**Kick-off: miniature strain wave gearhead, size 11, 50:1**

A supplier of drive components wants a small coaxial strain wave gearhead for builders of light robots and handling machines. They fit it into joints with their own motor, brake and encoder. Plan for 1,200 a year, at a works cost of €240 or less.

**Ratings**
- 8.3 N m repeated peak at the output, 17 N m momentary.
- Input 3,500 rpm on average, 8,500 rpm peak. The motors give 0.3 N m at peak.
- The customer's arm hangs directly on the output: 1,150 N axial, 300 N radial and 6.6 N m tilting, all together.
- Free play at the output no more than 30 arcseconds.

**Room and interfaces**
- 40 mm square across the axis, at most 50 mm long, at most 250 g.
- Machine side: four M4 screws on a 46 mm circle, and a 39 mm H7 bore that centres on a 3 mm high spigot.
- Arm side: six M3 screws on a 20.5 mm circle, and a 6 mm centring pin.
- Motor side: the customer's adapter plate has a 34.5 mm centring bore and four M3 screws on a 46 mm circle. The motor shaft is 5 mm and reaches up to 16 mm in.

**Use**
- Any attitude, -20 to 60 °C, workshop dust and oil mist. No relubrication.
- The customer fits and removes the motor with hexagon keys, without opening the gearhead and without setting anything.

We are a precision gear works. In house we grind, mill, turn, cut gears and assemble. Regular suppliers cover castings, forgings, sheet work, plastics, sintered parts, heat treatment, coatings and catalogue components.

Please come back with a layout, the critical numbers, and a verdict on each point above.

The designer's answer:

**What the ratings ask**

The cup of a strain wave gear has two teeth fewer than its ring, so 50:1 means 100 and 102 teeth. With an assumed efficiency of 0.7, the repeated peak needs 8.3/(50 × 0.7) = 0.24 N m at the input. A 17 N m shock can put at most 0.49 N m there.

The length is tight. A cup of half the length would help, but the bent cup is a cone. With 0.28 mm of lift over 18.5 mm to the diaphragm, the tips fall away 0.05 mm along 3.5 mm of full teeth. With 8.5 mm they fall away 0.12 mm, half of a 0.25 mm engagement. I keep a 20 mm cup and save length at the bearings.

**Teeth that an ordinary hob can cut**

The cup's pitch diameter is 28.2 mm, so two teeth of difference ask for about 0.28 mm of lift. S-shaped teeth would suit the motion best, but need a special hob of module 0.282. The cost aim decides for our finest stock hob, module 0.3 at 25°, shifted inward to 28.2 mm. The ring needs its own broach anyway, so its flank is free: I crown it to 2.5 mm radius to follow the cup's path. One broach cuts flanks, roots and tips.

The ring's tips stand at 28.66 mm and the cup's at 28.6 mm, so the round cup slides through. Bent, its teeth engage 14.3 + 0.28 - 14.33 = 0.25 mm. I expect about 26 teeth to bear. At 8.3 N m they share 8,300/14.1 = 589 N, or 23 N each on average.

The ring is a separate piece of ductile iron. Cutting the teeth into an iron housing would save a joint, but the housing's 12 cm³ would weigh 84 g where aluminium weighs 32 g.

**A cup that bends 17,000 times a minute**

Our turning holds 0.3 mm round a bore, so the wall is 0.31 mm. A thinner one would bend more easily. At full lift the wall sees 3 × 206,000 × 0.28 × 0.31/(2 × 13.56²) = 146 MPa. I estimate 330 MPa at the tooth roots and 210 MPa in the 0.23 mm diaphragm, against an endurance limit near 480 MPa when polished. At 17 N m the diaphragm's shear, where the boss fillet ends, is 17,000/(2π × 8.8² × 0.23) = 152 MPa.

The cup is 42CrMo4, turned from bar already tempered to 42 HRC, since hardening so thin a wall afterwards would warp it. The inside is turned first and the outside over a plug. The teeth are hobbed on a mandrel. Tumbling with steel shot peens the roots, and the diaphragm is polished.

Six M3 screws and a C45 clamp plate hold the boss. At 2 N m each gives about 3.3 kN, so friction carries 6 × 3,333 × 0.15 × 5.8 mm = 17.4 N m. An arm pulling with 1,150 N takes up to 1 N m off that where the race ring meets the hub, which leaves 16.4, under the shock. Two 2 mm dowels place the cup and back the screws up, since the arm could drop if the joint slipped. They cross a 2.5 mm ring between cup and hub. With 0.1 mm of play there they would bend before they took 17 N m alone, so the ring's holes are 2.03 mm, like the cup's, and load them in shear: 17,000/(2 × 6.4) = 1,328 N each, or 423 MPa, and up to twice that if one bears first. I estimate that pins this hard shear near 1,000 MPa. Each presses 443 MPa on the cup's 1.5 mm boss, but only 0.6 mm of it parts their holes from the screws', so both faces of the race ring need more grip, such as a diamond-nickel coating that the choice of balls allows for, before this joint is tested.

**One bearing for the whole arm**

Two catalogue bearings 25 x 37 x 7 with a seal take 16 mm, where I have 7.5 mm; the gearhead would be over 53 mm long. Thin ones 4 mm wide would keep it under 50 mm, but 6.6 N m over their 4 mm spacing is a couple of 1,650 N. A bought crossed-roller bearing carries the load, but is dear and still needs a flange and a spigot round it.

So 20 balls of 3 mm run on a 27.5 mm circle, directly in the output hub and in a ring that is also the machine spigot. Four-point contact at 35° takes load both ways. The axial load gives 1,150/(20 × sin 35°) = 100 N a ball; tilting adds 4 × 6,600/(27.5 × 20 × sin 35°) = 84 N. With the radial load I estimate a contact pressure near 3,000 MPa, where hardened bearing steel bears about 4,200. The contact then reaches up to about 61° on the track by estimate, so the shoulders stand at 67°.

The inner race is split on the ball plane so that the balls can go in. Hub and rings are 100Cr6, with hardened and ground tracks. The cage is moulded PA6.

**Letting the cam find its own centre**

A cam fixed to the motor shaft would press every alignment error into the mesh. I put an Oldham slider between hub and cam, with 0.3 mm of float each way. Its play counts: with 0.01 mm in each slide, over 9.4 mm of flat and 18 mm of tongue, the output moves (0.02/9.4 + 0.02/18)/50 rad, or 13 arcseconds. Pairs between 0.005 and 0.015 mm keep it to about 20. The slider is phosphor bronze, against steel hub and cam.

The hub rides on the motor shaft and in one 6801 bearing. A second would add 5 mm, use up the length limit and fight the motor's own bearings. Two washers and a clip hold the cam both ways against an estimated 50 N. The flexible bearing, 19.5 x 26.8 x 4.5 mm, is bought and pressed on a finish-milled C45 cam.

Two M3 set screws grip the shaft. At 0.69 N m each presses with about 1,150 N and holds 2 × 0.15 × 1,150 × 2.5 mm = 0.86 N m, above the 0.49 needed. A key reaches them through a plugged M4 hole in the input flange, whose core also passes a set screw. The bearing seat is bored in one chucking with the boss that centres the adapter, so the customer sets nothing.

**Holding the frame together from the output end**

The corners belong to the customer's screws, so six M2 x 35 screws run from the spigot's face through bearing ring, housing and ring gear into the input flange. At 0.55 N m each gives 1.4 kN, and friction under the ring gear holds 8,250 × 0.15 × 17.25 mm = 21 N m. Sealant there may lower that, so a dowel backs it up: 985 N, pressing 164 MPa on average on its hole in the aluminium. At the hole's mouth it may be four times that, where 6061-T6 yields at 276, so the dowel must be sunk about 8 mm instead of 3.

Housing and input flange are 6061-T6, turned from square bar and anodised; 1,200 a year doesn't justify casting tools for seats that must be machined anyway. The flange seats on the ring gear and leaves a 0.2 mm seam at the barrel, so no face is clamped twice.

Two O-rings, sealant under the ring gear, an output lip seal and the 6801's seals close the grease room. The input seal lies outside it, so I pack grease between its lips. There are no cables; the motor shaft fills the bore, and the robot's wires pass outside.

**Putting it together**

The output bearing is built first, as a closed unit, and three short M2 screws hold it in the housing. From the input end follow cup, clamp plate and ring gear. The greased wave generator goes in last, on the input flange, while the hub is turned slowly. The long screws close it. In service only the access plug is opened.

**Check against the brief**

- Ratio: met, 50:1, output reversed.
- 8.3 and 17 N m: to be tested. The cup's diaphragm holds by calculation and the frame's joint by assumed friction, but the cup's screws hold only 16.4 N m under a pulling arm, and the dowels behind them hold only by estimate; fatigue life and tooth skipping at 17 N m are open, and must be worked out before release.
- Motor torque: 0.24 of 0.3 N m at the assumed efficiency; to be tested, also with cold grease.
- Speed: to be tested. The input lip runs at π × 0.019 × 8,500/60 = 8.5 m/s at peak, and may run hot.
- Arm loads: to be tested, on estimated contact pressure.
- Free play: to be tested. The coupling gives about 20 arcseconds at most, and the teeth are matched for none.
- Size: met, 40 mm square and 45 mm long, of 50 allowed.
- Mass: met by estimate: aluminium 65 g, output bearing 63, hub and wave generator 48, ring gear, cup and clamp plate 27, the rest about 20, together 223 g of 250.
- Interfaces and motor fitting: met but for the M2 heads, with a 39 h7 spigot, 34.5 h6 boss, 6 H7 pin hole and threads on 46 and 20.5 mm circles. The bore takes 18 mm of shaft, where 16 is asked. The M2 heads reach 5 mm above the mounting face, 2 mm past the spigot, so the customer must still confirm that the machine's bore leaves room.
- -20 to 60 °C, dust and oil mist: to be tested. Over 40 K, aluminium and steel part by 0.018 mm at the 38 mm seats; the effect on the output bearing's preload has to be worked out.
- Any attitude, no relubrication: sealed and greased for life; grease life to be tested.
- Cost: not costed, so €240 isn't shown until machining times and quotes are added up. The stock hob, the single broach, the milled cam and the balls running in the hub serve it.

I accept some trade-offs. Cups and rings, slides and balls are matched by measurement. Both lip seals are made to size. The hub depends on the motor's shaft for support, and the gear can be driven backward, so a joint that holds weight needs a brake on the motor. When the motor is taken off, a hanging arm falls once the brake is opened to turn the hub's set screws to the plug's hole, or once they are loosened. So the input flange says SUPPORT ARM FIRST beside the access plug, in 2 mm letters that the anodiser marks with a laser. The fitting instructions say it in full: before the brake is opened or a set screw loosened, take the arm's weight on a support that still lets it turn. This hazard stays open: the buyer must confirm that every arm can be propped so, or add a lock at the output.

design.py (build123d, millimetres) builds the pieces and their assembly, and ends with product, the parts list, where each made piece names the folder of its shop programs. Its other words: bodies: what moves as one, the first standing still; joins: how the copies of a body hold; joints: a tree, each at 0 in the pose drawn; flexible: thin and springy; couples: gears, screws, belts and cables; order: each copy with the way it comes from, and how far; show: about six seconds of the product at work; stands: false if it is held, hung or bolted down; mounted: what a wall, door or bench holds; bends: pressed aside as the other moves; part_of: the larger machine; yearly: how many are made in a year; spec: the ratings, loads, sizes and flows of such a product; tolerances: datums, sizes and fits that matter, by piece. Part 1 of 2:

FILE: design.py
"""Miniature strain wave gearhead, size 11, 50:1, with a hollow input hub and a flange output.

Every piece is built along its own z, which is the gear's axis and points from the input to the output.
Sizes that end in _Y are stations along that axis, measured from the input flange's face.
"""

from math import acos, cos, degrees, pi, radians, sin, sqrt, tan

from build123d import *


# Frame
FRAME = 40
CORNER = 2
CORNER_PCD = 46  # size 11 mount, and that of a 40 mm servomotor
CORNER_ANGLES = (45, 135, 225, 315)
INPUT_FLANGE_T = 6.5
MOUNT_FLANGE_T = 8
MOUNT_Y = 37.5
BARREL_D = FRAME - 0.1  # just under the flats, so that their cutter clears it
BOSS_D, BOSS_H = 34.5, 2
SPIGOT_D, SPIGOT_H = 39, 3  # size 11 centring spigot, h7
EDGE = 0.5
ADAPTER_M = 3  # tapped through for the motor's adapter
MOUNT_M, MOUNT_THREAD = 4, 6  # tapped from the mounting face

# Seats, screws and seals of the frame; both sets of screws go in from the output end
LEAD = 0.3  # lead-in chamfer
BREAK = 0.2
SEAT_D = 38  # H6 at both ends of the housing
PILOT_PLAY = 0.01  # the ground seats of spline and race ring run from here up to SEAT_D, as 38 h5
PILOT_D = SEAT_D - PILOT_PLAY
SEAM = 0.2  # the input flange seats on the circular spline and clears the barrel's end
CHAMBER_D = 30.6
GREASE_D, GREASE_W, GREASE_DEPTH = 25.3, 2.5, 2.5  # room for grease before the wave generator's balls
CAM_ROOM = 0.3  # the face inside the grease room is set back, to clear the cam when braking thrusts it out of the cup
WEB_D, WEB_T = 28.2, 3
STACK_PCD = 34.5
STACK_M, STACK_HOLE, STACK_THREAD = 2, 2.2, 5.2
BEARING_SCREW_L, BEARING_SCREW_ANGLES = 12, (60, 180, 300)
FLANGE_SCREW_L, FLANGE_SCREW_ANGLES = 35, range(30, 390, 60)
FLANGE_THREAD_SUNK = 2.5
DOWEL_D = 2  # m6: a light drive in the H7 holes of housing and output hub, and shut in at both ends
DOWEL_SLIP_D, DOWEL_CLEAR_D, DOWEL_ROOM = 2.03, 2.1, 0.5
FRAME_DOWEL_L, RING_DOWEL_L, FRAME_DOWEL_SUNK = 12, 6, 3
FRAME_DOWEL_ANGLE, RING_DOWEL_ANGLE = 0, 120
O_RING_D, O_RING_CORD = 29.5, 0.8
GLAND_W, GLAND_DEPTH = 1.2, 0.63
GLAND_D = O_RING_D + O_RING_CORD + 0.1
PLUG_M, PLUG_L, PLUG_THREAD, PLUG_SUNK, PLUG_ANGLE = 4, 4, 5.4, 0.2, 180  # its core passes a set screw

# Gear set
RATIO = 50
CUP_TEETH = 2 * RATIO
RING_TEETH = CUP_TEETH + 2
PITCH_D = 28.2
WAVE = 0.28  # lift of the cup over the balls, on the cam's long axis
MODULE, PRESSURE_ANGLE = 0.3, 25
SHIFT = (PITCH_D / MODULE - CUP_TEETH) / 2
CUP_TIP_D, CUP_FORM_D, CUP_TIP_ROUND = 28.6, 27.84, 0.05  # the tumbler rounds the tips
RING_TIP_D, RING_FORM_D, RING_TIP_ROUND = 28.66, 29.24, 0.08  # the round cup passes these tips
# The ring's crowned flank follows the path of the cup's: a quarter of the teeth bear, along the whole band, with no backlash.
RING_GAUGE_D, RING_GAP, RING_FLANK, RING_CROWN = 29, 0.26, 17, 2.5
SPLINE_W = 5.5
CUP_Y, CUP_L = 13, 20
CUP_BORE, CUP_CORNER, CUP_LEAD = 26.8, 1, 0.15
CUP_WALL = 0.31
BAND_L, BAND_RUNOUT = 4.5, 2.5  # the tips fall away at both ends, since the bent cup is a cone
RELIEF_D, RELIEF_L = 28, 1
DIAPHRAGM_T, DIAPHRAGM_FILLET = 0.23, 0.8
CUP_BOSS_D, CUP_BOSS_T, CUP_HOLE = 16, 1.5, 6  # a small boss leaves the diaphragm wide enough to flex
CUP_WALL_D = CUP_BORE + 2 * CUP_WALL
CUP_PCD, CUP_M, CUP_SCREW_HOLE, CUP_SCREW_L = 11.6, 3, 3.2, 10
CUP_SCREW_ANGLES = range(0, 360, 60)
CUP_DOWEL_PCD, CUP_DOWEL_ANGLES, CUP_DOWEL_L, CUP_DOWEL_SUNK = 12.8, (90, 270), 10, 4.5
CLAMP_D, CLAMP_T, CLAMP_BORE = 17.6, 2, 6.1
CLAMP_FACE_D, CLAMP_RELIEF = 15.6, 0.3  # it bears on the boss only, either way up

# Wave generator and Oldham coupling
WAVE_BORE, CAM_W, CAM_BORE = 19.5, 4.5, 12.4  # the cam floats 0.3 each way on the hub's neck
CAM_D = WAVE_BORE + 0.02  # press fit in the flexible bearing, milled to suit the measured set
CAM_NOSE_D, CAM_RIM_D, CAM_RIM_T = 15, 21, 2
CAM_SLOT_W, CAM_SLOT_DEPTH = 3, 1.7
WAVE_BALL, WAVE_BALLS, WAVE_RING_T, WAVE_GROOVE = 2.5, 23, 0.85, 0.515
WAVE_CAGE_T, WAVE_CAGE_W, WAVE_POCKET = 0.7, 3.7, 2.56
WAVE_PCD = (WAVE_BORE + CUP_BORE) / 2
SLIDER_D, SLIDER_T, TONGUE_H = 18, 2, 1.5
WINDOW_W, WINDOW_L, WINDOW_R = 7.2, 12.6, 1.3
SLIDE_PLAY = 0.01  # both slides are paired to 0.005 to 0.015, which is 7 to 20 arcsec at the output
WASHER_D, WASHER_BORE, WASHER_T, WASHER_ROOM = 14.5, 12.1, 0.46, 0.6

# Input hub and its seal
HUB_D, HUB_SUNK = 19, 0.25
MOTOR_BORE, MOTOR_BORE_EDGE = 5, 0.15  # H7, for a 5 mm motor shaft
SEAL_D, SEAL_CASE_BORE, SEAL_SUNK = 28, 26.4, 0.1
SEAL_GROOVE_D, SEAL_GROOVE_W, SEAL_GROOVE_DEPTH = 22.5, 2.1, 0.4
SEAL_W, SEAL_WEB, SEAL_WALL, SEAL_BITE = 3, 1.3, 0.6, 0.1
CASE_PRESS, RUBBER_PRESS = 0.1, 0.2  # what a steel-cased and a rubber-cased seal are over their seats

# Input hub behind the seal: it rides on the motor's shaft, and its one bearing takes the cam's thrust and lets it tilt
HEAD_L, MOTOR_BORE_L = 2.75, 18
SET_Y, SET_M, SET_L, SET_ANGLES = 3.5, 3, 4, (0, 270)
COLLAR_D = 14.5  # the room round it is narrower than a set screw is long
THROAT_D, THROAT_L = 19, 0.9
BEARING_Y, BEARING_BORE, BEARING_D, BEARING_W = 6.6, 12, 21, 5  # 6801
SNAP_T, SNAP_GROOVE_W = 1, 1.1
BORE_GROOVE_D, BORE_SNAP_W = 22, 1.75
NECK_D, NECK_END = 11.8, 1.5
CLIP_GROOVE_D, CLIP_D, CLIP_T, CLIP_GROOVE_W = 7, 14, 0.9, 0.95  # DIN 6799 7
BEARING_SEAT_D = BEARING_BORE + 0.01  # press fit, k5

# Four-point output bearing, with one outer ring and a split inner race, and output flange
RACE_PCD, BALL_D, BALLS = 27.5, 3, 20
CONFORMITY, CONTACT_ANGLE = 0.52, 35
HUB_LAND_D, RING_LAND_D = 26.4, 28.6  # the shoulders stand at 67 degrees; at all rated loads together a ball's contact reaches 61
INNER_RING_W, INNER_RING_BORE = 2.5, 6.5
HUB_SEAT_D, HUB_PILOT_D = INNER_RING_BORE + 0.01, CUP_HOLE - 0.01  # a press fit for the inner race ring, a pilot for cup and clamp plate
SPIGOT_GAP = 0.2  # the outer ring seats on the pocket's floor, not on the mounting face
LIP_D, LIP_T = 27.2, 0.4  # keeps the cage in, and seats the seal
CAGE_D, CAGE_BORE, CAGE_BACK, CAGE_FINGER, CAGE_POCKET, CAGE_DRAFT = 28.2, 26.6, 2.4, 1.2, 3.15, 0.5
GATE_WELL_R, GATE_WELL_DEPTH = 1.5, 0.5  # sinks the gate's stub under the cage's back, which runs by the lip
OUTPUT_Y, OUTPUT_D = 43, 25
OUTPUT_PCD, OUTPUT_M, OUTPUT_THREAD = 20.5, 3, 5  # size 11 output flange: 6 x M3 on 20.5
OUTPUT_ANGLES = range(30, 390, 60)
CENTRING_D, CENTRING_DEPTH = 6, 4
CUP_THREAD = 4.8
OUTPUT_SEAL_D, OUTPUT_SEAL_W, OUTPUT_SEAL_SUNK = 29, 2, 0.1

# Ratings of size 11 at 50:1, in N m and N
PEAK_TORQUE, MOMENTARY_TORQUE, EFFICIENCY = 8.3, 17, 0.7
AXIAL_LOAD, RADIAL_LOAD, TILTING_MOMENT = 1150, 300, 6.6

# Metric threads: pitch; and ISO 4762 heads: diameter, key
PITCH = {2: 0.4, 3: 0.5, 4: 0.7}
HEAD = {2: (3.8, 1.5), 3: (5.5, 2.5)}
THREAD_MOUTH = 0.1
DRILL_POINT = 140
REAM_STOCK, REAM_ROOM = 0.2, 0.6

# Stations
HUB_Y = HUB_SUNK - BOSS_H
SEAL_SEAT_Y = HUB_Y + SEAL_W
HEAD_END_Y = HUB_Y + HEAD_L
SNAP_Y = BEARING_Y - SNAP_GROOVE_W
THROAT_Y = BEARING_Y + BEARING_W
NECK_Y = THROAT_Y - BREAK
BARREL_Y = INPUT_FLANGE_T + SEAM
SPLINE_Y = THROAT_Y + THROAT_L
CAM_ROOM_Y = SPLINE_Y - CAM_ROOM
SPLINE_SEAT_Y = SPLINE_Y + SPLINE_W
WAVE_Y = CUP_Y
CAM_NOSE_H = WAVE_Y - THROAT_Y - WASHER_ROOM
SLIDER_Y = WAVE_Y + CAM_W + CAM_RIM_T
FLATS_Y = SLIDER_Y - CAM_RIM_T
CLIP_Y = SLIDER_Y + SLIDER_T + WASHER_ROOM
CLIP_END_Y = CLIP_Y + CLIP_GROOVE_W
TIP_Y = CLIP_END_Y + NECK_END
POCKET_Y = CUP_Y + CUP_L
CUP_FLOOR_Y = POCKET_Y - CUP_BOSS_T
RACE_Y = POCKET_Y + INNER_RING_W
HUB_SEAT_L = INNER_RING_W - BREAK
HUB_PILOT_L = RACE_Y - CUP_FLOOR_Y + CLAMP_T - BREAK
SPIGOT_Y = MOUNT_Y + SPIGOT_H
OUTPUT_SEAL_Y = SPIGOT_Y - OUTPUT_SEAL_SUNK - OUTPUT_SEAL_W
LAND_Y = OUTPUT_SEAL_Y - LIP_T
FLANGE_DOWEL_DEPTH = FRAME_DOWEL_L - FRAME_DOWEL_SUNK - SPLINE_W + DOWEL_ROOM
RING_DOWEL_DEPTH = RING_DOWEL_L - FRAME_DOWEL_SUNK + DOWEL_ROOM
AXIS_Z = FRAME / 2

UP = (Align.CENTER, Align.CENTER, Align.MIN)
DOWN = (Align.CENTER, Align.CENTER, Align.MAX)


def polar(d, angle):
    return d / 2 * cos(radians(angle)), d / 2 * sin(radians(angle))


def on_circle(d, angles, z, facing=1):
    """Places on a bolt circle, on a face that looks along +z or -z."""
    return Locations(*[Plane((*polar(d, a), z), x_dir=(1, 0, 0), z_dir=(0, 0, facing)).location for a in angles])


def half_section(*corners):
    """The half section of a round piece, through corners given as (diameter, z)."""
    return Plane.XZ * Face(Wire.make_polygon([(d / 2, z) for d, z in corners]))


def rims(part, *corners):
    """The round edges about the axis at these (diameter, z)."""
    circles = part.edges().filter_by(GeomType.CIRCLE)
    return [e for e in circles for d, z in corners if abs(e.radius - d / 2) < 1e-4 and (e.arc_center - Vector(0, 0, z)).length < 1e-4]


def point_length(d):
    return d / 2 / tan(radians(DRILL_POINT / 2))


def blind_hole(d, depth, drill, drilled, mouth=0):
    """A hole down from z = 0: d to its depth, the drill's size below that, and the drill's point."""
    rim = [(d + 2 * mouth, 0), (d, -mouth)] if mouth else [(d, 0)]
    section = half_section((0, 0), *rim, (d, -depth), (drill, -depth), (drill, -drilled), (0, -drilled - point_length(drill)))
    return Solid.revolve(section, 360, Axis.Z)


def tap_drill_depth(m, thread):
    return thread + 2 * PITCH[m]


def tapped_hole(m, thread, mouth=0):
    return blind_hole(m, thread, m - PITCH[m], tap_drill_depth(m, thread), mouth)


def drilled_hole(d, depth):
    return Solid.revolve(half_section((0, 0), (d, 0), (d, -depth), (0, -depth - point_length(d))), 360, Axis.Z)


def reamed_hole(d, depth, mouth=0):
    return blind_hole(d, depth, d - REAM_STOCK, depth + REAM_ROOM, mouth)


def frame_square(z):
    with BuildSketch(Plane.XY.offset(z)) as square:
        Rectangle(FRAME, FRAME)
        chamfer(square.vertices(), CORNER)
    return square.sketch


def face_groove(d, width, depth, z):
    """The section of a round groove in a face that looks along +z."""
    inner, outer, floor = d - width, d + width, z - depth
    return half_section((inner, z), (outer, z), (outer, floor), (inner, floor))


def ring_flank(d):
    """A point of the crowned flank on the +y side of the circular spline's first gap, which lies on +x."""
    slope = radians(RING_FLANK)
    x, y = RING_GAUGE_D / 2 + RING_CROWN * sin(slope), RING_GAP / 2 + RING_CROWN * cos(slope)
    return polar(d, degrees(2 * (y - sqrt(RING_CROWN ** 2 - (d / 2 - x) ** 2)) / d))


def cup_flank(d):
    """A point of the involute on the +y side of the cup's gap, when that lies on +x."""
    alpha = radians(PRESSURE_ANGLE)
    here = acos(MODULE * CUP_TEETH * cos(alpha) / d)
    half_tooth = (pi / 2 + 2 * SHIFT * tan(alpha)) / CUP_TEETH + tan(alpha) - alpha - tan(here) + here
    return polar(d, 180 / CUP_TEETH - degrees(half_tooth))


def toothed(teeth, flank, form_d, tip_d, tip_round, first_gap=0):
    """The outline of a gear with full round roots and rounded tips."""
    with BuildLine(mode=Mode.PRIVATE) as half:
        side = ThreePointArc(*[flank(d) for d in (form_d, (form_d + tip_d) / 2, tip_d)])
        RadiusArc(side @ 1, polar(tip_d, 180 / teeth), -tip_d / 2)
        fillet(half.vertices().sort_by_distance(side @ 1)[0], tip_round)
    root = Edge.make_tangent_arc(side @ 0, -(side % 0), ((side @ 0).X, -(side @ 0).Y))
    pitch = [root, *half.edges(), *(edge.mirror(Plane.XZ) for edge in half.edges())]
    return Face(Wire([edge.rotate(Axis.Z, first_gap + 360 * k / teeth) for k in range(teeth) for edge in pitch]))


def ring_teeth():
    return toothed(RING_TEETH, ring_flank, RING_FORM_D, RING_TIP_D, RING_TIP_ROUND)


def cup_teeth():
    return toothed(CUP_TEETH, cup_flank, CUP_FORM_D, CUP_TIP_D, CUP_TIP_ROUND, 180 / CUP_TEETH)


def oval_joints(d):
    """An oval of four tangent arcs, WAVE over d / 2 on x and WAVE under it on y: where its arcs meet, the radius of its ends and that of its flanks."""
    offset = 2 * WAVE / (2 - sqrt(2))
    end_r, flank_r = d / 2 + WAVE - offset, d / 2 - WAVE + offset
    return (offset + end_r / sqrt(2), end_r / sqrt(2)), end_r, flank_r


def oval(d, z=0):
    (x, y), end_r, flank_r = oval_joints(d)
    with BuildLine(Plane.XY.offset(z), mode=Mode.PRIVATE) as line:
        RadiusArc((x, -y), (x, y), -end_r)
        RadiusArc((x, y), (-x, y), -flank_r)
        RadiusArc((-x, y), (-x, -y), -end_r)
        RadiusArc((-x, -y), (x, -y), -flank_r)
    return Wire(line.line.edges())


def track_centre(side, flank):
    """Centre (radius, z from the ball plane) of one flank of a gothic-arch track; side -1 is the inner race, +1 the outer."""
    offset = (CONFORMITY - 0.5) * BALL_D
    return RACE_PCD / 2 - side * offset * cos(radians(CONTACT_ANGLE)), -flank * offset * sin(radians(CONTACT_ANGLE))


def track(side):
    """The section of a gothic-arch track, which touches each ball at two points."""
    with BuildSketch(Plane.XZ, mode=Mode.PRIVATE) as arch:
        for flank, mode in ((1, Mode.ADD), (-1, Mode.INTERSECT)):
            with Locations(track_centre(side, flank)):
                Circle(CONFORMITY * BALL_D, mode=mode)
    return arch.sketch


# Frame

def make_input_flange():
    with BuildPart() as flange:
        extrude(frame_square(0), INPUT_FLANGE_T)
        Cylinder(BOSS_D / 2, BOSS_H, align=DOWN)
        Cylinder(PILOT_D / 2, SPLINE_Y, align=UP)
        # Seats of the seal, the snap ring and the bearing, all bored with the boss
        revolve(half_section((0, -BOSS_H), (SEAL_D, -BOSS_H), (SEAL_D, SEAL_SEAT_Y), (BEARING_D, SEAL_SEAT_Y), (BEARING_D, SNAP_Y), (BORE_GROOVE_D, SNAP_Y),
                             (BORE_GROOVE_D, BEARING_Y), (BEARING_D, BEARING_Y), (BEARING_D, THROAT_Y), (THROAT_D, THROAT_Y), (THROAT_D, SPLINE_Y),
                             (0, SPLINE_Y)), mode=Mode.SUBTRACT)
        chamfer(rims(flange, (BOSS_D, -BOSS_H), (SEAL_D, -BOSS_H)), EDGE)
        chamfer(rims(flange, (PILOT_D, SPLINE_Y), (BEARING_D, SEAL_SEAT_Y)), LEAD)
        with on_circle(CORNER_PCD, CORNER_ANGLES, 0):
            Hole(ADAPTER_M / 2)
        # Room for the cam, grease room, O-ring groove, threads and dowel hole in the spigot's face
        with Locations((0, 0, CAM_ROOM_Y)):
            Cylinder(GREASE_D / 2, CAM_ROOM, align=UP, mode=Mode.SUBTRACT)
        revolve(face_groove(GREASE_D, GREASE_W, GREASE_DEPTH, SPLINE_Y), mode=Mode.SUBTRACT)
        revolve(face_groove(GLAND_D, GLAND_W, GLAND_DEPTH, SPLINE_Y), mode=Mode.SUBTRACT)
        with on_circle(STACK_PCD, FLANGE_SCREW_ANGLES, SPLINE_Y):
            add(tapped_hole(STACK_M, FLANGE_THREAD_SUNK + STACK_THREAD), mode=Mode.SUBTRACT)
            add(drilled_hole(STACK_HOLE, FLANGE_THREAD_SUNK), mode=Mode.SUBTRACT)
        with on_circle(STACK_PCD, [FRAME_DOWEL_ANGLE], SPLINE_Y):
            add(drilled_hole(DOWEL_CLEAR_D, FLANGE_DOWEL_DEPTH), mode=Mode.SUBTRACT)
        # Plugged way for the hub's set screws and their key
        with Locations(Plane((*polar(FRAME, PLUG_ANGLE), SET_Y), z_dir=(*polar(2, PLUG_ANGLE), 0))):
            add(blind_hole(PLUG_M, PLUG_THREAD, PLUG_M - PITCH[PLUG_M], FRAME / 2), mode=Mode.SUBTRACT)
    return flange.part


def make_housing():
    """Barrel and mounting flange; z = 0 is the mounting face."""
    end, seat, floor = BARREL_Y - MOUNT_Y, SPLINE_SEAT_Y - MOUNT_Y, POCKET_Y - MOUNT_Y
    with BuildPart() as housing:
        extrude(frame_square(0), -MOUNT_FLANGE_T)
        Cylinder(BARREL_D / 2, -end, align=DOWN)
        # Seat of the circular spline, room for the cup, web and bearing pocket
        revolve(half_section((0, end), (SEAT_D, end), (SEAT_D, seat), (CHAMBER_D, seat), (CHAMBER_D, floor - WEB_T), (WEB_D, floor - WEB_T),
                             (WEB_D, floor), (SEAT_D, floor), (SEAT_D, 0), (0, 0)), mode=Mode.SUBTRACT)
        chamfer(rims(housing, (SEAT_D, end), (SEAT_D, 0), (CHAMBER_D, seat)), LEAD)
        with on_circle(CORNER_PCD, CORNER_ANGLES, 0):
            Hole((MOUNT_M - PITCH[MOUNT_M]) / 2)
            Hole(MOUNT_M / 2, MOUNT_THREAD)
        # O-ring groove, screw holes, threads and dowel holes
        revolve(face_groove(GLAND_D, GLAND_W, GLAND_DEPTH, floor), mode=Mode.SUBTRACT)
        with on_circle(STACK_PCD, FLANGE_SCREW_ANGLES, floor):
            Hole(STACK_HOLE / 2)
        with on_circle(STACK_PCD, BEARING_SCREW_ANGLES, floor):
            add(tapped_hole(STACK_M, STACK_THREAD), mode=Mode.SUBTRACT)
        for angle, z, facing in ((FRAME_DOWEL_ANGLE, seat, -1), (RING_DOWEL_ANGLE, floor, 1)):
            with on_circle(STACK_PCD, [angle], z, facing):
                add(reamed_hole(DOWEL_D, FRAME_DOWEL_SUNK), mode=Mode.SUBTRACT)
    return housing.part


# Gear set

def make_circular_spline():
    with BuildPart() as spline:
        revolve(half_section((RING_TIP_D - BREAK, 0), (PILOT_D, 0), (PILOT_D, SPLINE_W), (RING_TIP_D - BREAK, SPLINE_W)))
        chamfer(spline.edges().filter_by(GeomType.CIRCLE), LEAD)
        with on_circle(STACK_PCD, FLANGE_SCREW_ANGLES, SPLINE_W):
            Hole(STACK_HOLE / 2)
        with on_circle(STACK_PCD, [FRAME_DOWEL_ANGLE], SPLINE_W):
            Hole(DOWEL_SLIP_D / 2)
        extrude(ring_teeth(), SPLINE_W, dir=(0, 0, 1), mode=Mode.SUBTRACT)
    return spline.part


def make_flexspline():
    """The cup in its free, round state; fitted, the wave generator bends its mouth oval by WAVE. z = 0 is the mouth."""
    floor = CUP_L - CUP_BOSS_T
    back = floor + DIAPHRAGM_T
    with BuildPart() as cup:
        revolve(half_section((CUP_BORE, 0), (RELIEF_D, 0), (CUP_TIP_D, RELIEF_L), (CUP_TIP_D, BAND_L), (CUP_WALL_D, BAND_L + BAND_RUNOUT),
                             (CUP_WALL_D, back), (CUP_BOSS_D, back), (CUP_BOSS_D, CUP_L), (CUP_HOLE, CUP_L), (CUP_HOLE, floor), (CUP_BORE, floor)))
        fillet(rims(cup, (CUP_WALL_D, back)), CUP_CORNER + DIAPHRAGM_T)
        fillet(rims(cup, (CUP_BORE, floor)), CUP_CORNER)
        fillet(rims(cup, (CUP_BOSS_D, back)), DIAPHRAGM_FILLET)
        chamfer(rims(cup, (CUP_HOLE, CUP_L)), LEAD)
        chamfer(rims(cup, (CUP_BORE, 0)), CUP_LEAD)
        with on_circle(CUP_PCD, CUP_SCREW_ANGLES, CUP_L):
            Hole(CUP_SCREW_HOLE / 2)
        with on_circle(CUP_DOWEL_PCD, CUP_DOWEL_ANGLES, CUP_L):
            Hole(DOWEL_SLIP_D / 2)
        extrude(cup_teeth(), CUP_L, dir=(0, 0, 1), mode=Mode.INTERSECT)
    return cup.part


def make_clamp_plate():
    """Both faces are alike; the hub's pilot centres it and the dowels clock it."""
    with BuildPart() as plate:
        revolve(half_section((CLAMP_BORE, 0), (CLAMP_FACE_D, 0), (CLAMP_D, CLAMP_RELIEF), (CLAMP_D, CLAMP_T - CLAMP_RELIEF), (CLAMP_FACE_D, CLAMP_T),
                             (CLAMP_BORE, CLAMP_T)))
        with on_circle(CUP_PCD, CUP_SCREW_ANGLES, CLAMP_T):
            Hole(CUP_SCREW_HOLE / 2)
        with on_circle(CUP_DOWEL_PCD, CUP_DOWEL_ANGLES, CLAMP_T):
            Hole(DOWEL_CLEAR_D / 2)
    return plate.part


# Wave generator

def make_wave_cam():
    """z = 0 is the oval's free end; the rim behind it stops the flexible bearing and takes the slider's tongues."""
    top = CAM_W + CAM_RIM_T
    with BuildPart() as cam:
        extrude(Face(oval(CAM_D)), CAM_W, dir=(0, 0, 1))  # finish-milled, not ground
        chamfer(cam.edges().group_by(Axis.Z)[0], LEAD)
        Cylinder(CAM_NOSE_D / 2, CAM_NOSE_H, align=DOWN)
        with Locations((0, 0, CAM_W)):
            Cylinder(CAM_RIM_D / 2, CAM_RIM_T, align=UP)
        Hole(CAM_BORE / 2)
        with Locations((0, 0, top)):
            Box(2 * CAM_RIM_D, CAM_SLOT_W, CAM_SLOT_DEPTH, align=DOWN, mode=Mode.SUBTRACT)
    return cam.part


def make_slider():
    """Oldham slider: its window slides along y on the hub's flats, its tongues along x in the cam's slot."""
    with BuildPart() as slider:
        Cylinder(SLIDER_D / 2, SLIDER_T, align=UP)
        with BuildSketch():
            Circle(SLIDER_D / 2)
            Rectangle(2 * SLIDER_D, CAM_SLOT_W - SLIDE_PLAY, mode=Mode.INTERSECT)
        extrude(amount=-TONGUE_H)
        chamfer(rims(slider, (SLIDER_D, SLIDER_T), (SLIDER_D, -TONGUE_H)), LEAD)
        with BuildSketch():
            RectangleRounded(WINDOW_W, WINDOW_L, WINDOW_R)
        extrude(amount=SLIDER_T, both=True, mode=Mode.SUBTRACT)
    return slider.part


def make_ring(bore, d, t):
    with BuildPart() as ring:
        revolve(half_section((bore, 0), (d, 0), (d, t), (bore, t)))
    return ring.part


def make_thrust_washer():
    return make_ring(WASHER_BORE, WASHER_D, WASHER_T)


def wave_ball_places():
    path = oval(WAVE_PCD, CAM_W / 2)
    return [path.position_at(k / WAVE_BALLS) for k in range(WAVE_BALLS)]


def make_wave_ring(bore, d, side):
    """A ring of the flexible bearing as the cam bends it; side -1 is the inner ring, +1 the outer."""
    path = oval(WAVE_PCD - side * (2 * WAVE_GROOVE - 1) * WAVE_BALL, CAM_W / 2)
    with BuildPart() as ring:
        extrude(Face(oval(d), [oval(bore)]), CAM_W, dir=(0, 0, 1))
        chamfer([e for level in (0, -1) for e in ring.faces().sort_by(Axis.Z)[level].edges()], LEAD)
        with BuildSketch(Plane(path @ 0, x_dir=(0, 0, side), z_dir=path % 0)):
            Circle(WAVE_GROOVE * WAVE_BALL)
        sweep(path=path, mode=Mode.SUBTRACT)
    return ring.part


def make_wave_cage():
    z = (CAM_W - WAVE_CAGE_W) / 2
    with BuildPart() as cage:
        extrude(Face(oval(WAVE_PCD + WAVE_CAGE_T, z), [oval(WAVE_PCD - WAVE_CAGE_T, z)]), WAVE_CAGE_W, dir=(0, 0, 1))
        with Locations(*[Plane(p, z_dir=(p.X, p.Y, 0)) for p in wave_ball_places()]):
            Cylinder(WAVE_POCKET / 2, WAVE_BALL, mode=Mode.SUBTRACT)
    return cage.part


def make_input_hub():
    """z = 0 is the input flange's face."""
    with BuildPart() as hub:
        # Behind the head: bearing seat, neck for the cam and groove for its clip
        revolve(half_section((0, HUB_Y), (HUB_D, HUB_Y), (HUB_D, HEAD_END_Y), (COLLAR_D, HEAD_END_Y), (COLLAR_D, BEARING_Y), (BEARING_SEAT_D, BEARING_Y),
                             (BEARING_SEAT_D, NECK_Y - EDGE), (NECK_D, NECK_Y), (NECK_D, CLIP_Y), (CLIP_GROOVE_D, CLIP_Y), (CLIP_GROOVE_D, CLIP_END_Y),
                             (NECK_D, CLIP_END_Y), (NECK_D, TIP_Y), (0, TIP_Y)))
        chamfer(rims(hub, (HUB_D, HEAD_END_Y), (NECK_D, TIP_Y)), LEAD)
        fillet(rims(hub, (COLLAR_D, HEAD_END_Y)), EDGE)
        with Locations(Plane((0, 0, HUB_Y), z_dir=(0, 0, -1))):
            add(reamed_hole(MOTOR_BORE, MOTOR_BORE_L, MOTOR_BORE_EDGE), mode=Mode.SUBTRACT)
        # Flats that drive the slider
        with BuildSketch(Plane.XY.offset(FLATS_Y)):
            Rectangle(HUB_D, HUB_D)
            Rectangle(WINDOW_W - SLIDE_PLAY, HUB_D, mode=Mode.SUBTRACT)
        extrude(amount=TIP_Y - FLATS_Y, mode=Mode.SUBTRACT)
        # Threads of the set screws
        with Locations(*[Plane((0, 0, SET_Y), z_dir=(*polar(2, a), 0)) for a in SET_ANGLES]):
            Cylinder(SET_M / 2, HUB_D, align=UP, mode=Mode.SUBTRACT)
    return hub.part


# Four-point output bearing

def make_output_hub():
    """Output flange and half of the inner race; z = 0 is the ball plane."""
    face, land = OUTPUT_Y - RACE_Y, LAND_Y - RACE_Y
    with BuildPart() as hub:
        revolve(half_section((0, -HUB_PILOT_L), (HUB_PILOT_D, -HUB_PILOT_L), (HUB_PILOT_D, -HUB_SEAT_L), (HUB_SEAT_D, EDGE - HUB_SEAT_L), (HUB_SEAT_D, 0),
                             (HUB_LAND_D, 0), (HUB_LAND_D, land), (OUTPUT_D, land), (OUTPUT_D, face), (CENTRING_D, face), (CENTRING_D, face - CENTRING_DEPTH),
                             (0, face - CENTRING_DEPTH)))
        chamfer(rims(hub, (HUB_PILOT_D, -HUB_PILOT_L)), EDGE)
        fillet(rims(hub, (HUB_SEAT_D, 0)), LEAD)
        chamfer(rims(hub, (OUTPUT_D, face), (CENTRING_D, face)), LEAD)
        revolve(track(-1), mode=Mode.SUBTRACT)
        with on_circle(OUTPUT_PCD, OUTPUT_ANGLES, face):
            add(tapped_hole(OUTPUT_M, OUTPUT_THREAD, THREAD_MOUTH), mode=Mode.SUBTRACT)
        with on_circle(CUP_PCD, CUP_SCREW_ANGLES, 0, -1):
            add(tapped_hole(CUP_M, CUP_THREAD), mode=Mode.SUBTRACT)
        with on_circle(CUP_DOWEL_PCD, CUP_DOWEL_ANGLES, 0, -1):
            add(reamed_hole(DOWEL_D, CUP_DOWEL_SUNK), mode=Mode.SUBTRACT)
    return hub.part


def make_inner_race_ring():
    """The other half of the inner race: pressed on the hub, it closes the bearing and seats the cup; z = 0 is the ball plane."""
    with BuildPart() as ring:
        revolve(half_section((INNER_RING_BORE, 0), (HUB_LAND_D, 0), (HUB_LAND_D, -INNER_RING_W), (INNER_RING_BORE, -INNER_RING_W)))
        chamfer(rims(ring, (INNER_RING_BORE, 0), (HUB_LAND_D, -INNER_RING_W)), LEAD)
        revolve(track(-1), mode=Mode.SUBTRACT)
        with on_circle(CUP_PCD, CUP_SCREW_ANGLES, 0):
            Hole(CUP_SCREW_HOLE / 2)
        # As close as the cup's, so that the dowels are loaded in shear
        with on_circle(CUP_DOWEL_PCD, CUP_DOWEL_ANGLES, 0):
            Hole(DOWEL_SLIP_D / 2)
    return ring.part


def make_outer_race_ring():
    """The whole outer race, and the gearhead's centring spigot; z = 0 is the ball plane."""
    back, step, lip, seal_seat, top = (y - RACE_Y for y in (POCKET_Y, MOUNT_Y + SPIGOT_GAP, LAND_Y, OUTPUT_SEAL_Y, SPIGOT_Y))
    with BuildPart() as ring:
        revolve(half_section((RING_LAND_D, back), (PILOT_D, back), (PILOT_D, step), (SPIGOT_D, step), (SPIGOT_D, top), (OUTPUT_SEAL_D, top),
                             (OUTPUT_SEAL_D, seal_seat), (LIP_D, seal_seat), (LIP_D, lip), (RING_LAND_D, lip)))
        chamfer(rims(ring, (SPIGOT_D, top)), EDGE)
        chamfer(rims(ring, (PILOT_D, back), (OUTPUT_SEAL_D, top)), LEAD)
        revolve(track(1), mode=Mode.SUBTRACT)
        with on_circle(STACK_PCD, [*FLANGE_SCREW_ANGLES, *BEARING_SCREW_ANGLES], top):
            Hole(STACK_HOLE / 2)
        with on_circle(STACK_PCD, [RING_DOWEL_ANGLE], back, -1):
            add(drilled_hole(DOWEL_CLEAR_D, RING_DOWEL_DEPTH), mode=Mode.SUBTRACT)
    return ring.part


def gate_place():
    """The floor of the well, behind one finger of the cage."""
    return Vector(*polar((CAGE_D + CAGE_BORE) / 2, 180 / BALLS), GATE_WELL_DEPTH - CAGE_BACK)


def gate_well():
    return Solid.make_sphere(GATE_WELL_R).translate(gate_place() - (0, 0, GATE_WELL_R))


def make_output_cage():
    """A crown with a pocket for each ball; z = 0 is the ball plane."""
    draft = 2 * (CAGE_BACK + CAGE_FINGER) * tan(radians(CAGE_DRAFT))
    with BuildPart() as cage:
        revolve(half_section((CAGE_BORE, -CAGE_BACK), (CAGE_D, -CAGE_BACK), (CAGE_D - draft, CAGE_FINGER), (CAGE_BORE + draft, CAGE_FINGER)))
        with BuildSketch(*[Plane((*polar(RACE_PCD, a), 0), x_dir=(0, 0, 1), z_dir=(*polar(2, a), 0)) for a in range(0, 360, 360 // BALLS)]):
            with Locations((CAGE_POCKET / 2, 0)):
                SlotCenterToCenter(CAGE_POCKET, CAGE_POCKET)
        extrude(amount=BALL_D / 2, both=True, mode=Mode.SUBTRACT)
        add(gate_well(), mode=Mode.SUBTRACT)
    return cage.part


# Bought parts

def make_input_seal_case():
    case_d = SEAL_D + CASE_PRESS
    with BuildPart() as case:
        revolve(half_section((SEAL_CASE_BORE, 0), (case_d, 0), (case_d, SEAL_W), (SEAL_CASE_BORE, SEAL_W)))
        fillet(rims(case, (case_d, 0)), EDGE)
        chamfer(rims(case, (case_d, SEAL_W)), LEAD)
    return case.part


def make_input_seal_lip():
    inner, outer, floor = SEAL_GROOVE_D - SEAL_GROOVE_W, SEAL_GROOVE_D + SEAL_GROOVE_W, SEAL_SUNK + SEAL_GROOVE_DEPTH
    back, lip_z = SEAL_W - EDGE, SEAL_W - 2 * EDGE
    hollow_in, hollow_out = HUB_D + 3 * SEAL_WALL, SEAL_CASE_BORE - 2 * SEAL_WALL
    with BuildPart() as lip:
        # Dust lip at the face; the main lip and its hollow lie behind it
        revolve(half_section((HUB_D, SEAL_SUNK), (inner, SEAL_SUNK), (inner + EDGE, floor), (outer - EDGE, floor), (outer, SEAL_SUNK), (SEAL_CASE_BORE, SEAL_SUNK),
                             (SEAL_CASE_BORE, back), (hollow_out, back), (hollow_out, SEAL_WEB), (hollow_in, SEAL_WEB), (hollow_in, back), (HUB_D + SEAL_WALL, back),
                             (HUB_D - 2 * SEAL_BITE, lip_z), (HUB_D + SEAL_WALL, lip_z / 2), (HUB_D, floor)))
        fillet(rims(lip, (inner + EDGE, floor), (outer - EDGE, floor)), EDGE)
    return lip.part


def make_output_seal():
    root_d, hollow_d, web = OUTPUT_D + SEAL_WALL, OUTPUT_SEAL_D - 2 * SEAL_WALL, OUTPUT_SEAL_W - SEAL_WALL
    case_d = OUTPUT_SEAL_D + RUBBER_PRESS
    with BuildPart() as seal:
        revolve(half_section((case_d, 0), (case_d, OUTPUT_SEAL_W), (root_d, OUTPUT_SEAL_W), (root_d, web), (OUTPUT_D - 2 * SEAL_BITE, EDGE),
                             (root_d, BREAK), (root_d + 2 * SEAL_WALL, web), (hollow_d, web), (hollow_d, 0)))
        chamfer(rims(seal, (case_d, 0)), BREAK)
    return seal.part


def make_o_ring():
    with BuildPart() as ring:
        Torus((O_RING_D + O_RING_CORD) / 2, O_RING_CORD / 2)
    return ring.part


def make_ball(d):
    with BuildPart() as ball:
        Sphere(d / 2)
    return ball.part


def make_bearing_rings(bore, d, w):
    """Inner ring, and outer ring with balls and seals."""
    split = bore + 0.32 * (d - bore)
    return make_ring(bore, split, w), make_ring(split + 0.4, d, w)


def make_snap_ring(bore, d, gap):
    with BuildPart() as ring:
        revolve(half_section((bore, 0), (d, 0), (d, SNAP_T), (bore, SNAP_T)), revolution_arc=360 - gap)
    return ring.part


def make_clip():
    """DIN 6799, open toward +y."""
    with BuildPart() as clip:
        with BuildSketch():
            Circle(CLIP_D / 2)
            Circle(CLIP_GROOVE_D / 2, mode=Mode.SUBTRACT)
            Rectangle(0.87 * CLIP_GROOVE_D, CLIP_D, align=(Align.CENTER, Align.MIN), mode=Mode.SUBTRACT)
            with PolarLocations(CLIP_GROOVE_D / 2, 2, 205, 260):
                Circle(CLIP_GROOVE_D / 4, mode=Mode.SUBTRACT)
        extrude(amount=CLIP_T)
    return clip.part


def make_cap_screw(m, length):
    head_d, key = HEAD[m]
    with BuildPart() as screw:
        revolve(half_section((0, -length), (m, -length), (m, 0), (head_d, 0), (head_d, m), (0, m)))
        chamfer(rims(screw, (m, -length), (head_d, m)), m / 10)
        with BuildSketch(Plane.XY.offset(m)):
            RegularPolygon(key / 2, 6, major_radius=False)
        extrude(amount=-0.55 * m, mode=Mode.SUBTRACT)
    return screw.part


def make_set_screw(m, length):
    with BuildPart() as screw:
        Cylinder(m / 2, length, align=DOWN)
        chamfer(rims(screw, (m, -length)), 0.12 * m)
        with BuildSketch():
            RegularPolygon(m / 4, 6, major_radius=False)
        extrude(amount=-0.4 * length, mode=Mode.SUBTRACT)
    return screw.part


def make_dowel(length):
    with BuildPart() as dowel:
        Cylinder(DOWEL_D / 2, length, align=UP)
        chamfer(dowel.edges().filter_by(GeomType.CIRCLE), BREAK)
    return dowel.part


def at(y, d=0, angle=0):
    """A place at a station of the axis, or on a circle round it."""
    return Location((0, y, AXIS_Z), (-90, 0, 0)) * Pos(*polar(d, angle))


def radial(y, d, angle):
    """The same, with z pointing away from the axis."""
    return at(y, d, angle) * Rot(0, 0, angle) * Rot(0, 90, 0)

if __name__ == "__main__":
    bearing_inner, bearing_outer = make_bearing_rings(BEARING_BORE, BEARING_D, BEARING_W)
    o_ring, washer, ball, wave_ball = make_o_ring(), make_thrust_washer(), make_ball(BALL_D), make_ball(WAVE_BALL)
    bearing_screw, flange_screw = make_cap_screw(STACK_M, BEARING_SCREW_L), make_cap_screw(STACK_M, FLANGE_SCREW_L)
    cup_screw, cup_dowel, set_screw = make_cap_screw(CUP_M, CUP_SCREW_L), make_dowel(CUP_DOWEL_L), make_set_screw(SET_M, SET_L)
    assembly = Compound(children=[
        at(MOUNT_Y) * make_housing(),  # Housing-1
        at(0) * make_input_flange(),  # Input flange-1
        at(SPLINE_Y) * make_circular_spline(),  # Circular spline-1
        at(RACE_Y) * make_outer_race_ring(),  # Outer race ring-1
        at(SPLINE_SEAT_Y + FRAME_DOWEL_SUNK - FRAME_DOWEL_L, STACK_PCD, FRAME_DOWEL_ANGLE) * make_dowel(FRAME_DOWEL_L),  # Frame dowel-1
        at(POCKET_Y - FRAME_DOWEL_SUNK, STACK_PCD, RING_DOWEL_ANGLE) * make_dowel(RING_DOWEL_L),  # Ring dowel-1
        *[at(SPIGOT_Y, STACK_PCD, a) * bearing_screw for a in BEARING_SCREW_ANGLES],  # Bearing screw, thread lock
        *[at(SPIGOT_Y, STACK_PCD, a) * flange_screw for a in FLANGE_SCREW_ANGLES],  # Flange screw, thread lock
        *[at(y - GLAND_DEPTH / 2) * o_ring for y in (POCKET_Y, SPLINE_Y)],  # O-ring
        radial(SET_Y, FRAME - 2 * PLUG_SUNK, PLUG_ANGLE) * make_set_screw(PLUG_M, PLUG_L),  # Access plug, thread lock-1
        at(HUB_Y) * make_input_seal_case(),  # Input seal case-1
        at(HUB_Y) * make_input_seal_lip(),  # Input seal lip-1
        at(OUTPUT_SEAL_Y) * make_output_seal(),  # Output seal-1
        at(BEARING_Y) * bearing_outer,  # Input bearing outer ring-1
        at(BEARING_Y - SNAP_T) * make_snap_ring(BORE_GROOVE_D - 2 * BORE_SNAP_W, BORE_GROOVE_D, 30),  # Bore snap ring-1
        at(0) * make_input_hub(),  # Input hub-1
        *[radial(SET_Y, MOTOR_BORE + 2 * SET_L, a) * set_screw for a in SET_ANGLES],  # Set screw, thread lock
        at(BEARING_Y) * bearing_inner,  # Input bearing inner ring-1
        *[at(y) * washer for y in (WAVE_Y - CAM_NOSE_H - WASHER_T, SLIDER_Y + SLIDER_T)],  # Thrust washer
        at(WAVE_Y) * make_wave_cam(),  # Wave cam-1
        at(SLIDER_Y) * make_slider(),  # Oldham slider-1
        at(CLIP_Y) * Rot(0, 0, 90) * make_clip(),  # Cam clip-1
        at(WAVE_Y) * make_wave_ring(WAVE_BORE, WAVE_BORE + 2 * WAVE_RING_T, -1),  # Wave bearing inner ring-1
        at(WAVE_Y) * make_wave_ring(CUP_BORE - 2 * WAVE_RING_T, CUP_BORE, 1),  # Wave bearing outer ring-1
        at(WAVE_Y) * make_wave_cage(),  # Wave bearing cage-1
        *[at(WAVE_Y) * Pos(p) * wave_ball for p in wave_ball_places()],  # Wave bearing ball
        at(CUP_Y) * make_flexspline(),  # Flexspline-1
        at(CUP_FLOOR_Y - CLAMP_T) * make_clamp_plate(),  # Clamp plate-1
        *[at(CUP_FLOOR_Y - CLAMP_T, CUP_PCD, a) * Rot(180, 0, 0) * cup_screw for a in CUP_SCREW_ANGLES],  # Cup screw, thread lock
        *[at(RACE_Y + CUP_DOWEL_SUNK - CUP_DOWEL_L, CUP_DOWEL_PCD, a) * cup_dowel for a in CUP_DOWEL_ANGLES],  # Cup dowel
        at(RACE_Y) * make_output_hub(),  # Output hub-1
        at(RACE_Y) * make_inner_race_ring(),  # Inner race ring-1
        at(RACE_Y) * Rot(180, 0, 0) * make_output_cage(),  # Output cage-1
        *[at(RACE_Y, RACE_PCD, 360 * k / BALLS) * ball for k in range(BALLS)],  # Output ball
    ])


def copies(name, count):
    return [f"{name}-{k + 1}" for k in range(count)]


def put(names, way, travel):
    return {"put": [names] if isinstance(names, str) else names, "from": way, "travel": travel}


def outward(angle):
    return [cos(radians(angle)), 0, -sin(radians(angle))]


def roll_in(name, angle):
    """A ball is set on the lowered hub's face and rolled outward, into its pocket of the cage and the outer track."""
    return {"put": [name], "path": [[-BALL_D / 2 * v for v in outward(angle)], [0, -10, 0]], "aside": {"Output hub-1": [0, BALL_D / 2 + BREAK, 0]}}


def fit(d, z, size, **more):
    return {"at": [d / 2, 0, z], "size": size, "ra": 0.8, **more}


def level(d, z, place, **more):
    return {"at": [d / 2, 0, z], "place": place, **more}


def flanks(x, y, z):
    """The coupling's sliding faces on both sides of the axis, held so that the pieces can be paired."""
    return [{"at": [u, v, z], "place": 0.01} for u in sorted({-x, x}) for v in sorted({-y, y})]


def dowel_holes(d, angles, z):
    return [{"at": [*polar(d, a), z], "size": "H7", "position": 0.015} for a in angles]


def raceway(side, flank):
    """One flank of a track, gauged where the balls touch it."""
    r, z = RACE_PCD / 2 + side * BALL_D / 2 * cos(radians(CONTACT_ANGLE)), flank * BALL_D / 2 * sin(radians(CONTACT_ANGLE))
    return fit(2 * r, z, [-0.003, 0.003], position=0.004, ra=0.1)


INPUT_SIDE, OUTPUT_SIDE = [0, -1, 0], [0, 1, 0]
ANODISED = "#3c3c3e anodised aluminium"
WAVE_BEARING = f"flexible ball bearing {WAVE_BORE} x {CUP_BORE} x {CAM_W} for a size 11 wave generator"
INPUT_SEAL = f"steel-cased shaft seal {HUB_D} x {SEAL_D} x {SEAL_W} NBR"
INPUT_BEARING = f"sealed ball bearing 6801-2RS C3, {BEARING_BORE} x {BEARING_D} x {BEARING_W}"
GROUND_SEAT, GROUND_TRUE = [0, PILOT_PLAY], 0.008  # band of a ground seat; run-out of faces ground in one holding
RING_TIP = [*polar(RING_TIP_D, 180 / RING_TEETH), SPLINE_W / 2]
WAVE_BEARING_PARTS = ["Wave bearing inner ring-1", "Wave bearing outer ring-1", "Wave bearing cage-1", *copies("Wave bearing ball", WAVE_BALLS)]

product = {
    "name": "Miniature strain wave gearhead, size 11, 50:1",
    "yearly": 1200,
    "pieces": {
        "Housing": {"folder": "housing", "material": "aluminium 6061-T6", "finish": ANODISED},
        # SUPPORT ARM FIRST is lasered into the anodising beside the access plug, in 2 mm letters without depth.
        "Input flange": {"folder": "input_flange", "material": "aluminium 6061-T6", "finish": ANODISED},
        "Circular spline": {"folder": "circular_spline", "material": "ductile iron", "finish": "steel"},
        "Flexspline": {"folder": "flexspline", "material": "alloy steel 42CrMo4", "finish": "steel", "flexible": True},
        "Clamp plate": {"folder": "clamp_plate", "material": "steel C45", "finish": "blackened steel"},
        "Wave cam": {"folder": "wave_cam", "material": "steel C45", "finish": "steel"},
        "Oldham slider": {"folder": "slider", "material": "phosphor bronze", "finish": "bronze"},
        "Thrust washer": {"folder": "thrust_washer", "material": "phosphor bronze", "finish": "bronze"},
        "Input hub": {"folder": "input_hub", "material": "alloy steel 42CrMo4", "finish": "steel"},
        "Output hub": {"folder": "output_hub", "material": "bearing steel 100Cr6", "finish": "steel"},
        "Inner race ring": {"folder": "inner_race_ring", "material": "bearing steel 100Cr6", "finish": "steel"},
        "Outer race ring": {"folder": "outer_race_ring", "material": "bearing steel 100Cr6", "finish": "blackened steel"},
        "Output cage": {"folder": "output_cage", "material": "PA6", "finish": "#d9cfa8 plastic"},
        "Output ball": {"bought": f"BALL {BALL_D}"},
        "Wave bearing inner ring": {"bought": WAVE_BEARING, "material": "bearing steel 100Cr6", "finish": "steel"},
        "Wave bearing outer ring": {"bought": WAVE_BEARING, "material": "bearing steel 100Cr6", "finish": "steel"},
        "Wave bearing ball": {"bought": WAVE_BEARING, "material": "bearing steel 100Cr6", "finish": "chrome"},
        "Wave bearing cage": {"bought": WAVE_BEARING, "material": "PA6", "finish": "#d9cfa8 plastic"},
        "Input bearing inner ring": {"bought": INPUT_BEARING, "material": "bearing steel 100Cr6", "finish": "steel", "grams": 2},
        "Input bearing outer ring": {"bought": INPUT_BEARING, "material": "bearing steel 100Cr6", "finish": "steel", "grams": 4},
        # Both seals are narrower than the DIN 3760 sizes, and are ordered to size from a seal maker.
        "Input seal case": {"bought": INPUT_SEAL, "material": "stainless steel 304", "finish": "chrome"},
        "Input seal lip": {"bought": INPUT_SEAL, "material": "rubber NBR", "finish": "#353537 rubber"},
        "Output seal": {"bought": f"shaft seal {OUTPUT_D} x {OUTPUT_SEAL_D} x {OUTPUT_SEAL_W} NBR", "material": "rubber NBR", "finish": "black rubber"},
        "O-ring": {"bought": f"ORING {O_RING_D}x{O_RING_CORD}", "material": "rubber NBR"},
        "Bore snap ring": {"bought": f"snap ring SB {BEARING_D} for bores", "material": "spring steel", "finish": "blackened steel", "flexible": True},
        "Cam clip": {"bought": f"DIN6799 {CLIP_GROOVE_D}"},
        "Bearing screw, thread lock": {"bought": f"ISO4762 M{STACK_M}x{BEARING_SCREW_L}", "finish": "blackened steel"},
        "Flange screw, thread lock": {"bought": f"ISO4762 M{STACK_M}x{FLANGE_SCREW_L}", "finish": "blackened steel"},
        "Cup screw, thread lock": {"bought": f"ISO4762 M{CUP_M}x{CUP_SCREW_L}", "finish": "blackened steel"},
        # The lock of set screws and plug is a nylon patch, which does not cure and bears being turned again.
        "Set screw, thread lock": {"bought": f"ISO4026 M{SET_M}x{SET_L}", "finish": "blackened steel"},
        "Access plug, thread lock": {"bought": f"ISO4026 M{PLUG_M}x{PLUG_L}", "finish": "blackened steel"},
        "Frame dowel": {"bought": f"hardened dowel pin ISO 8734 {DOWEL_D} x {FRAME_DOWEL_L}", "material": "bearing steel 100Cr6", "finish": "steel"},
        "Ring dowel": {"bought": f"hardened dowel pin ISO 8734 {DOWEL_D} x {RING_DOWEL_L}", "material": "bearing steel 100Cr6", "finish": "steel"},
        "Cup dowel": {"bought": f"hardened dowel pin ISO 8734 {DOWEL_D} x {CUP_DOWEL_L}", "material": "bearing steel 100Cr6", "finish": "steel"},
    },
    "bodies": {
        "frame": ["Housing-1"],
        "input": ["Input hub-1", *copies("Set screw, thread lock", 2), "Input bearing inner ring-1", *copies("Thrust washer", 2),
                  "Wave cam-1", "Oldham slider-1", "Cam clip-1", *WAVE_BEARING_PARTS],
        "output": ["Output hub-1", "Flexspline-1", "Clamp plate-1", *copies("Cup screw, thread lock", 6), *copies("Cup dowel", 2),
                   "Inner race ring-1", "Output cage-1", *copies("Output ball", BALLS)],
    },
    "joins": [
        ["Input seal case-1", "Input flange-1", "press"],
        ["Output seal-1", "Outer race ring-1", "press"],
        ["Input bearing inner ring-1", "Input hub-1", "press"],
        ["Wave bearing inner ring-1", "Wave cam-1", "press"],
        ["Inner race ring-1", "Output hub-1", "press"],
        ["Bore snap ring-1", "Input flange-1", "snap"],
        ["Cam clip-1", "Input hub-1", "snap"],
    ],
    "joints": [
        {"name": "input", "type": "hinge", "on": "frame", "moves": "input", "at": [0, BEARING_Y + BEARING_W / 2, AXIS_Z], "axis": [0, 1, 0]},
        {"name": "output", "type": "hinge", "on": "frame", "moves": "output", "at": [0, RACE_Y, AXIS_Z], "axis": [0, 1, 0]},
    ],
    # It is sold without motor, brake or encoder, so it has no drives and no cables.
    # Each turn of the cam moves the cup back by the two teeth that it has fewer than the circular spline.
    "couples": [{"follows": "output", "drive": "input", "ratio": (CUP_TEETH - RING_TEETH) / CUP_TEETH, "between": ["Flexspline-1", "Wave bearing outer ring-1"]}],
    "bends": [["Flexspline-1", "Wave bearing outer ring-1"]],
    # Cam, bearing, cup and circular spline are measured and matched as a set. Teeth, cup and bearings are greased for life as they go in.
    # The input seal lies outside the grease room: the space between its two lips is packed with the same grease before the hub goes in.
    # The output balls are grade 10, picked from gauges 0.002 apart (-0.008 to +0.008) to the measured tracks, for 0.002 of preload.
    # The ground faces of hub, inner race ring and cup are clamped dry. The circular spline's seat takes flange sealant, the cap screws a sealing thread lock.
    # Each set of screws (12.9) is tightened crosswise at its step: M3 to 2 N m, M2 to 0.55 N m.
    # The user turns the hub, at the output flange, until a set screw shows in the plug's hole; tightens both to 0.69 N m, then the motor's adapter; and closes the plug.
    "order": [
        {"group": "output hub", "steps": [
            {"put": ["Output hub-1"]},
            put(copies("Cup dowel", 2), INPUT_SIDE, 8),
        ]},
        # Built with the cup's side up; the pressed inner race ring makes it a closed unit.
        {"group": "output bearing", "steps": [
            {"put": ["Outer race ring-1"]},
            put("Output cage-1", INPUT_SIDE, 10),
            put("@output hub", OUTPUT_SIDE, 14),
            *[roll_in(name, 360 * k / BALLS) for k, name in enumerate(copies("Output ball", BALLS))],
            put("Inner race ring-1", INPUT_SIDE, 10),
            put("Output seal-1", OUTPUT_SIDE, 8),
        ]},
        {"group": "hub", "steps": [
            {"put": ["Input hub-1"]},
            *[put(name, outward(a), 10) for name, a in zip(copies("Set screw, thread lock", 2), SET_ANGLES)],
        ]},
        {"group": "wave generator", "steps": [
            {"put": ["Wave cam-1"]},
            put(WAVE_BEARING_PARTS, INPUT_SIDE, 8),
        ]},
        {"group": "input side", "steps": [
            {"put": ["Input flange-1"]},
            put(["Input bearing outer ring-1", "Input bearing inner ring-1"], INPUT_SIDE, 16),
            put("Bore snap ring-1", INPUT_SIDE, 10),
            put(["Input seal case-1", "Input seal lip-1"], INPUT_SIDE, 6),
            put("@hub", INPUT_SIDE, 40),
            put("Thrust washer-1", OUTPUT_SIDE, 24),
            put("@wave generator", OUTPUT_SIDE, 24),
            put("Oldham slider-1", OUTPUT_SIDE, 20),
            put("Thrust washer-2", OUTPUT_SIDE, 16),
            put("Cam clip-1", outward(0), 14),
            put("O-ring-2", OUTPUT_SIDE, 25),
        ]},
        {"put": ["Housing-1"]},
        put("Ring dowel-1", OUTPUT_SIDE, 10),
        put("O-ring-1", OUTPUT_SIDE, 10),
        put("@output bearing", OUTPUT_SIDE, 12),
        put(copies("Bearing screw, thread lock", len(BEARING_SCREW_ANGLES)), OUTPUT_SIDE, 15),
        put("Frame dowel-1", INPUT_SIDE, 20),
        put("Flexspline-1", INPUT_SIDE, 28),
        put("Clamp plate-1", INPUT_SIDE, 28),
        put(copies("Cup screw, thread lock", 6), INPUT_SIDE, 36),
        put("Circular spline-1", INPUT_SIDE, 16),
        put("@input side", INPUT_SIDE, 32),
        put(copies("Flange screw, thread lock", len(FLANGE_SCREW_ANGLES)), OUTPUT_SIDE, 40),
        put("Access plug, thread lock-1", outward(PLUG_ANGLE), 8),
    ],
    "show": [{"move": {"input": 180 * RATIO}, "seconds": 3.5}, {"move": {"input": 90 * RATIO}, "seconds": 2.5}],
    "tolerances": {
        "Housing": {"general": "ISO 2768-fH", "datums": [[WEB_D / 2 + BREAK, 0, POCKET_Y - MOUNT_Y], [SEAT_D / 2, 0, -INNER_RING_W]],
                    "features": [fit(SEAT_D, -INNER_RING_W, "H6"), fit(SEAT_D, SPLINE_Y - MOUNT_Y, "H6", position=0.015),
                                 level(CHAMBER_D + 1, SPLINE_SEAT_Y - MOUNT_Y, 0.02), level(SEAT_D + 1, BARREL_Y - MOUNT_Y, 0.05),
                                 level(GLAND_D, POCKET_Y - MOUNT_Y - GLAND_DEPTH, 0.02),
                                 *dowel_holes(STACK_PCD, [FRAME_DOWEL_ANGLE], SPLINE_SEAT_Y - MOUNT_Y + 1),
                                 *dowel_holes(STACK_PCD, [RING_DOWEL_ANGLE], POCKET_Y - MOUNT_Y - 1)]},
        # The motor's adapter seats on A and centres on B.
        "Input flange": {"general": "ISO 2768-fH", "datums": [[SEAT_D / 2, 0, 0], [BOSS_D / 2, 0, -EDGE]],
                         "features": [fit(BOSS_D, -EDGE, "h6"), fit(BEARING_D, BEARING_Y + BEARING_W / 2, "H7", position=0.01),
                                      fit(PILOT_D, THROAT_Y, "js6", position=0.02), fit(SEAL_D, 0, "H8"), level(STACK_PCD - 2, SPLINE_Y, 0.02),
                                      level(SEAT_D + 1, INPUT_FLANGE_T, 0.05), level(GLAND_D, SPLINE_Y - GLAND_DEPTH, 0.02), level(BEARING_D, CAM_ROOM_Y, 0.05)]},
        # Teeth: 28.525 +-0.008 between 0.3 pins, pitch within 0.004; they are datum B, and the seat runs true to them.
        "Circular spline": {"general": "ISO 2768-fH", "datums": [[CHAMBER_D / 2, 0, SPLINE_W], RING_TIP],
                            "features": [fit(PILOT_D, SPLINE_W / 2, GROUND_SEAT, position=0.01), {"at": RING_TIP, "size": "H7"},
                                         *dowel_holes(STACK_PCD, [FRAME_DOWEL_ANGLE], SPLINE_W / 2)]},
        # Teeth: 28.969 +-0.008 over 0.6 pins, run-out 0.01 to the bore, pitch within 0.004; cups and splines are paired by these sizes, within 0.004.
        "Flexspline": {"general": "ISO 2768-fH", "datums": [[CUP_BOSS_D / 2 - BREAK, 0, CUP_L], [CUP_HOLE / 2, 0, CUP_L - 1]],
                       "features": [fit(CUP_HOLE, CUP_L - 1, "H6"), fit(CUP_BORE, CAM_W / 2, "H6", position=0.02), fit(CUP_WALL_D, CUP_L / 2, "js7", ra=0.4),
                                    fit(CUP_TIP_D, CAM_W / 2, [-0.02, 0], position=0.02),
                                    *[level(CAM_RIM_D, CUP_L - CUP_BOSS_T + t, 0.01, ra=0.2) for t in (0, DIAPHRAGM_T)],
                                    *dowel_holes(CUP_DOWEL_PCD, CUP_DOWEL_ANGLES, CUP_L - 1)]},
        "Wave cam": {"general": "ISO 2768-fH",
                     "features": [fit(CAM_D + 2 * WAVE, CAM_W / 2, [-0.01, 0.01]), {"at": [CAM_BORE / 2, 0, CAM_W / 2], "size": "H11"},
                                  *flanks(SLIDER_D / 2 - 1, CAM_SLOT_W / 2, CAM_W + CAM_RIM_T - 1)]},
        "Oldham slider": {"general": "ISO 2768-fH",
                          "features": [*flanks(WINDOW_W / 2, 0, SLIDER_T / 2), *flanks(SLIDER_D / 2 - 1, (CAM_SLOT_W - SLIDE_PLAY) / 2, -TONGUE_H / 2)]},
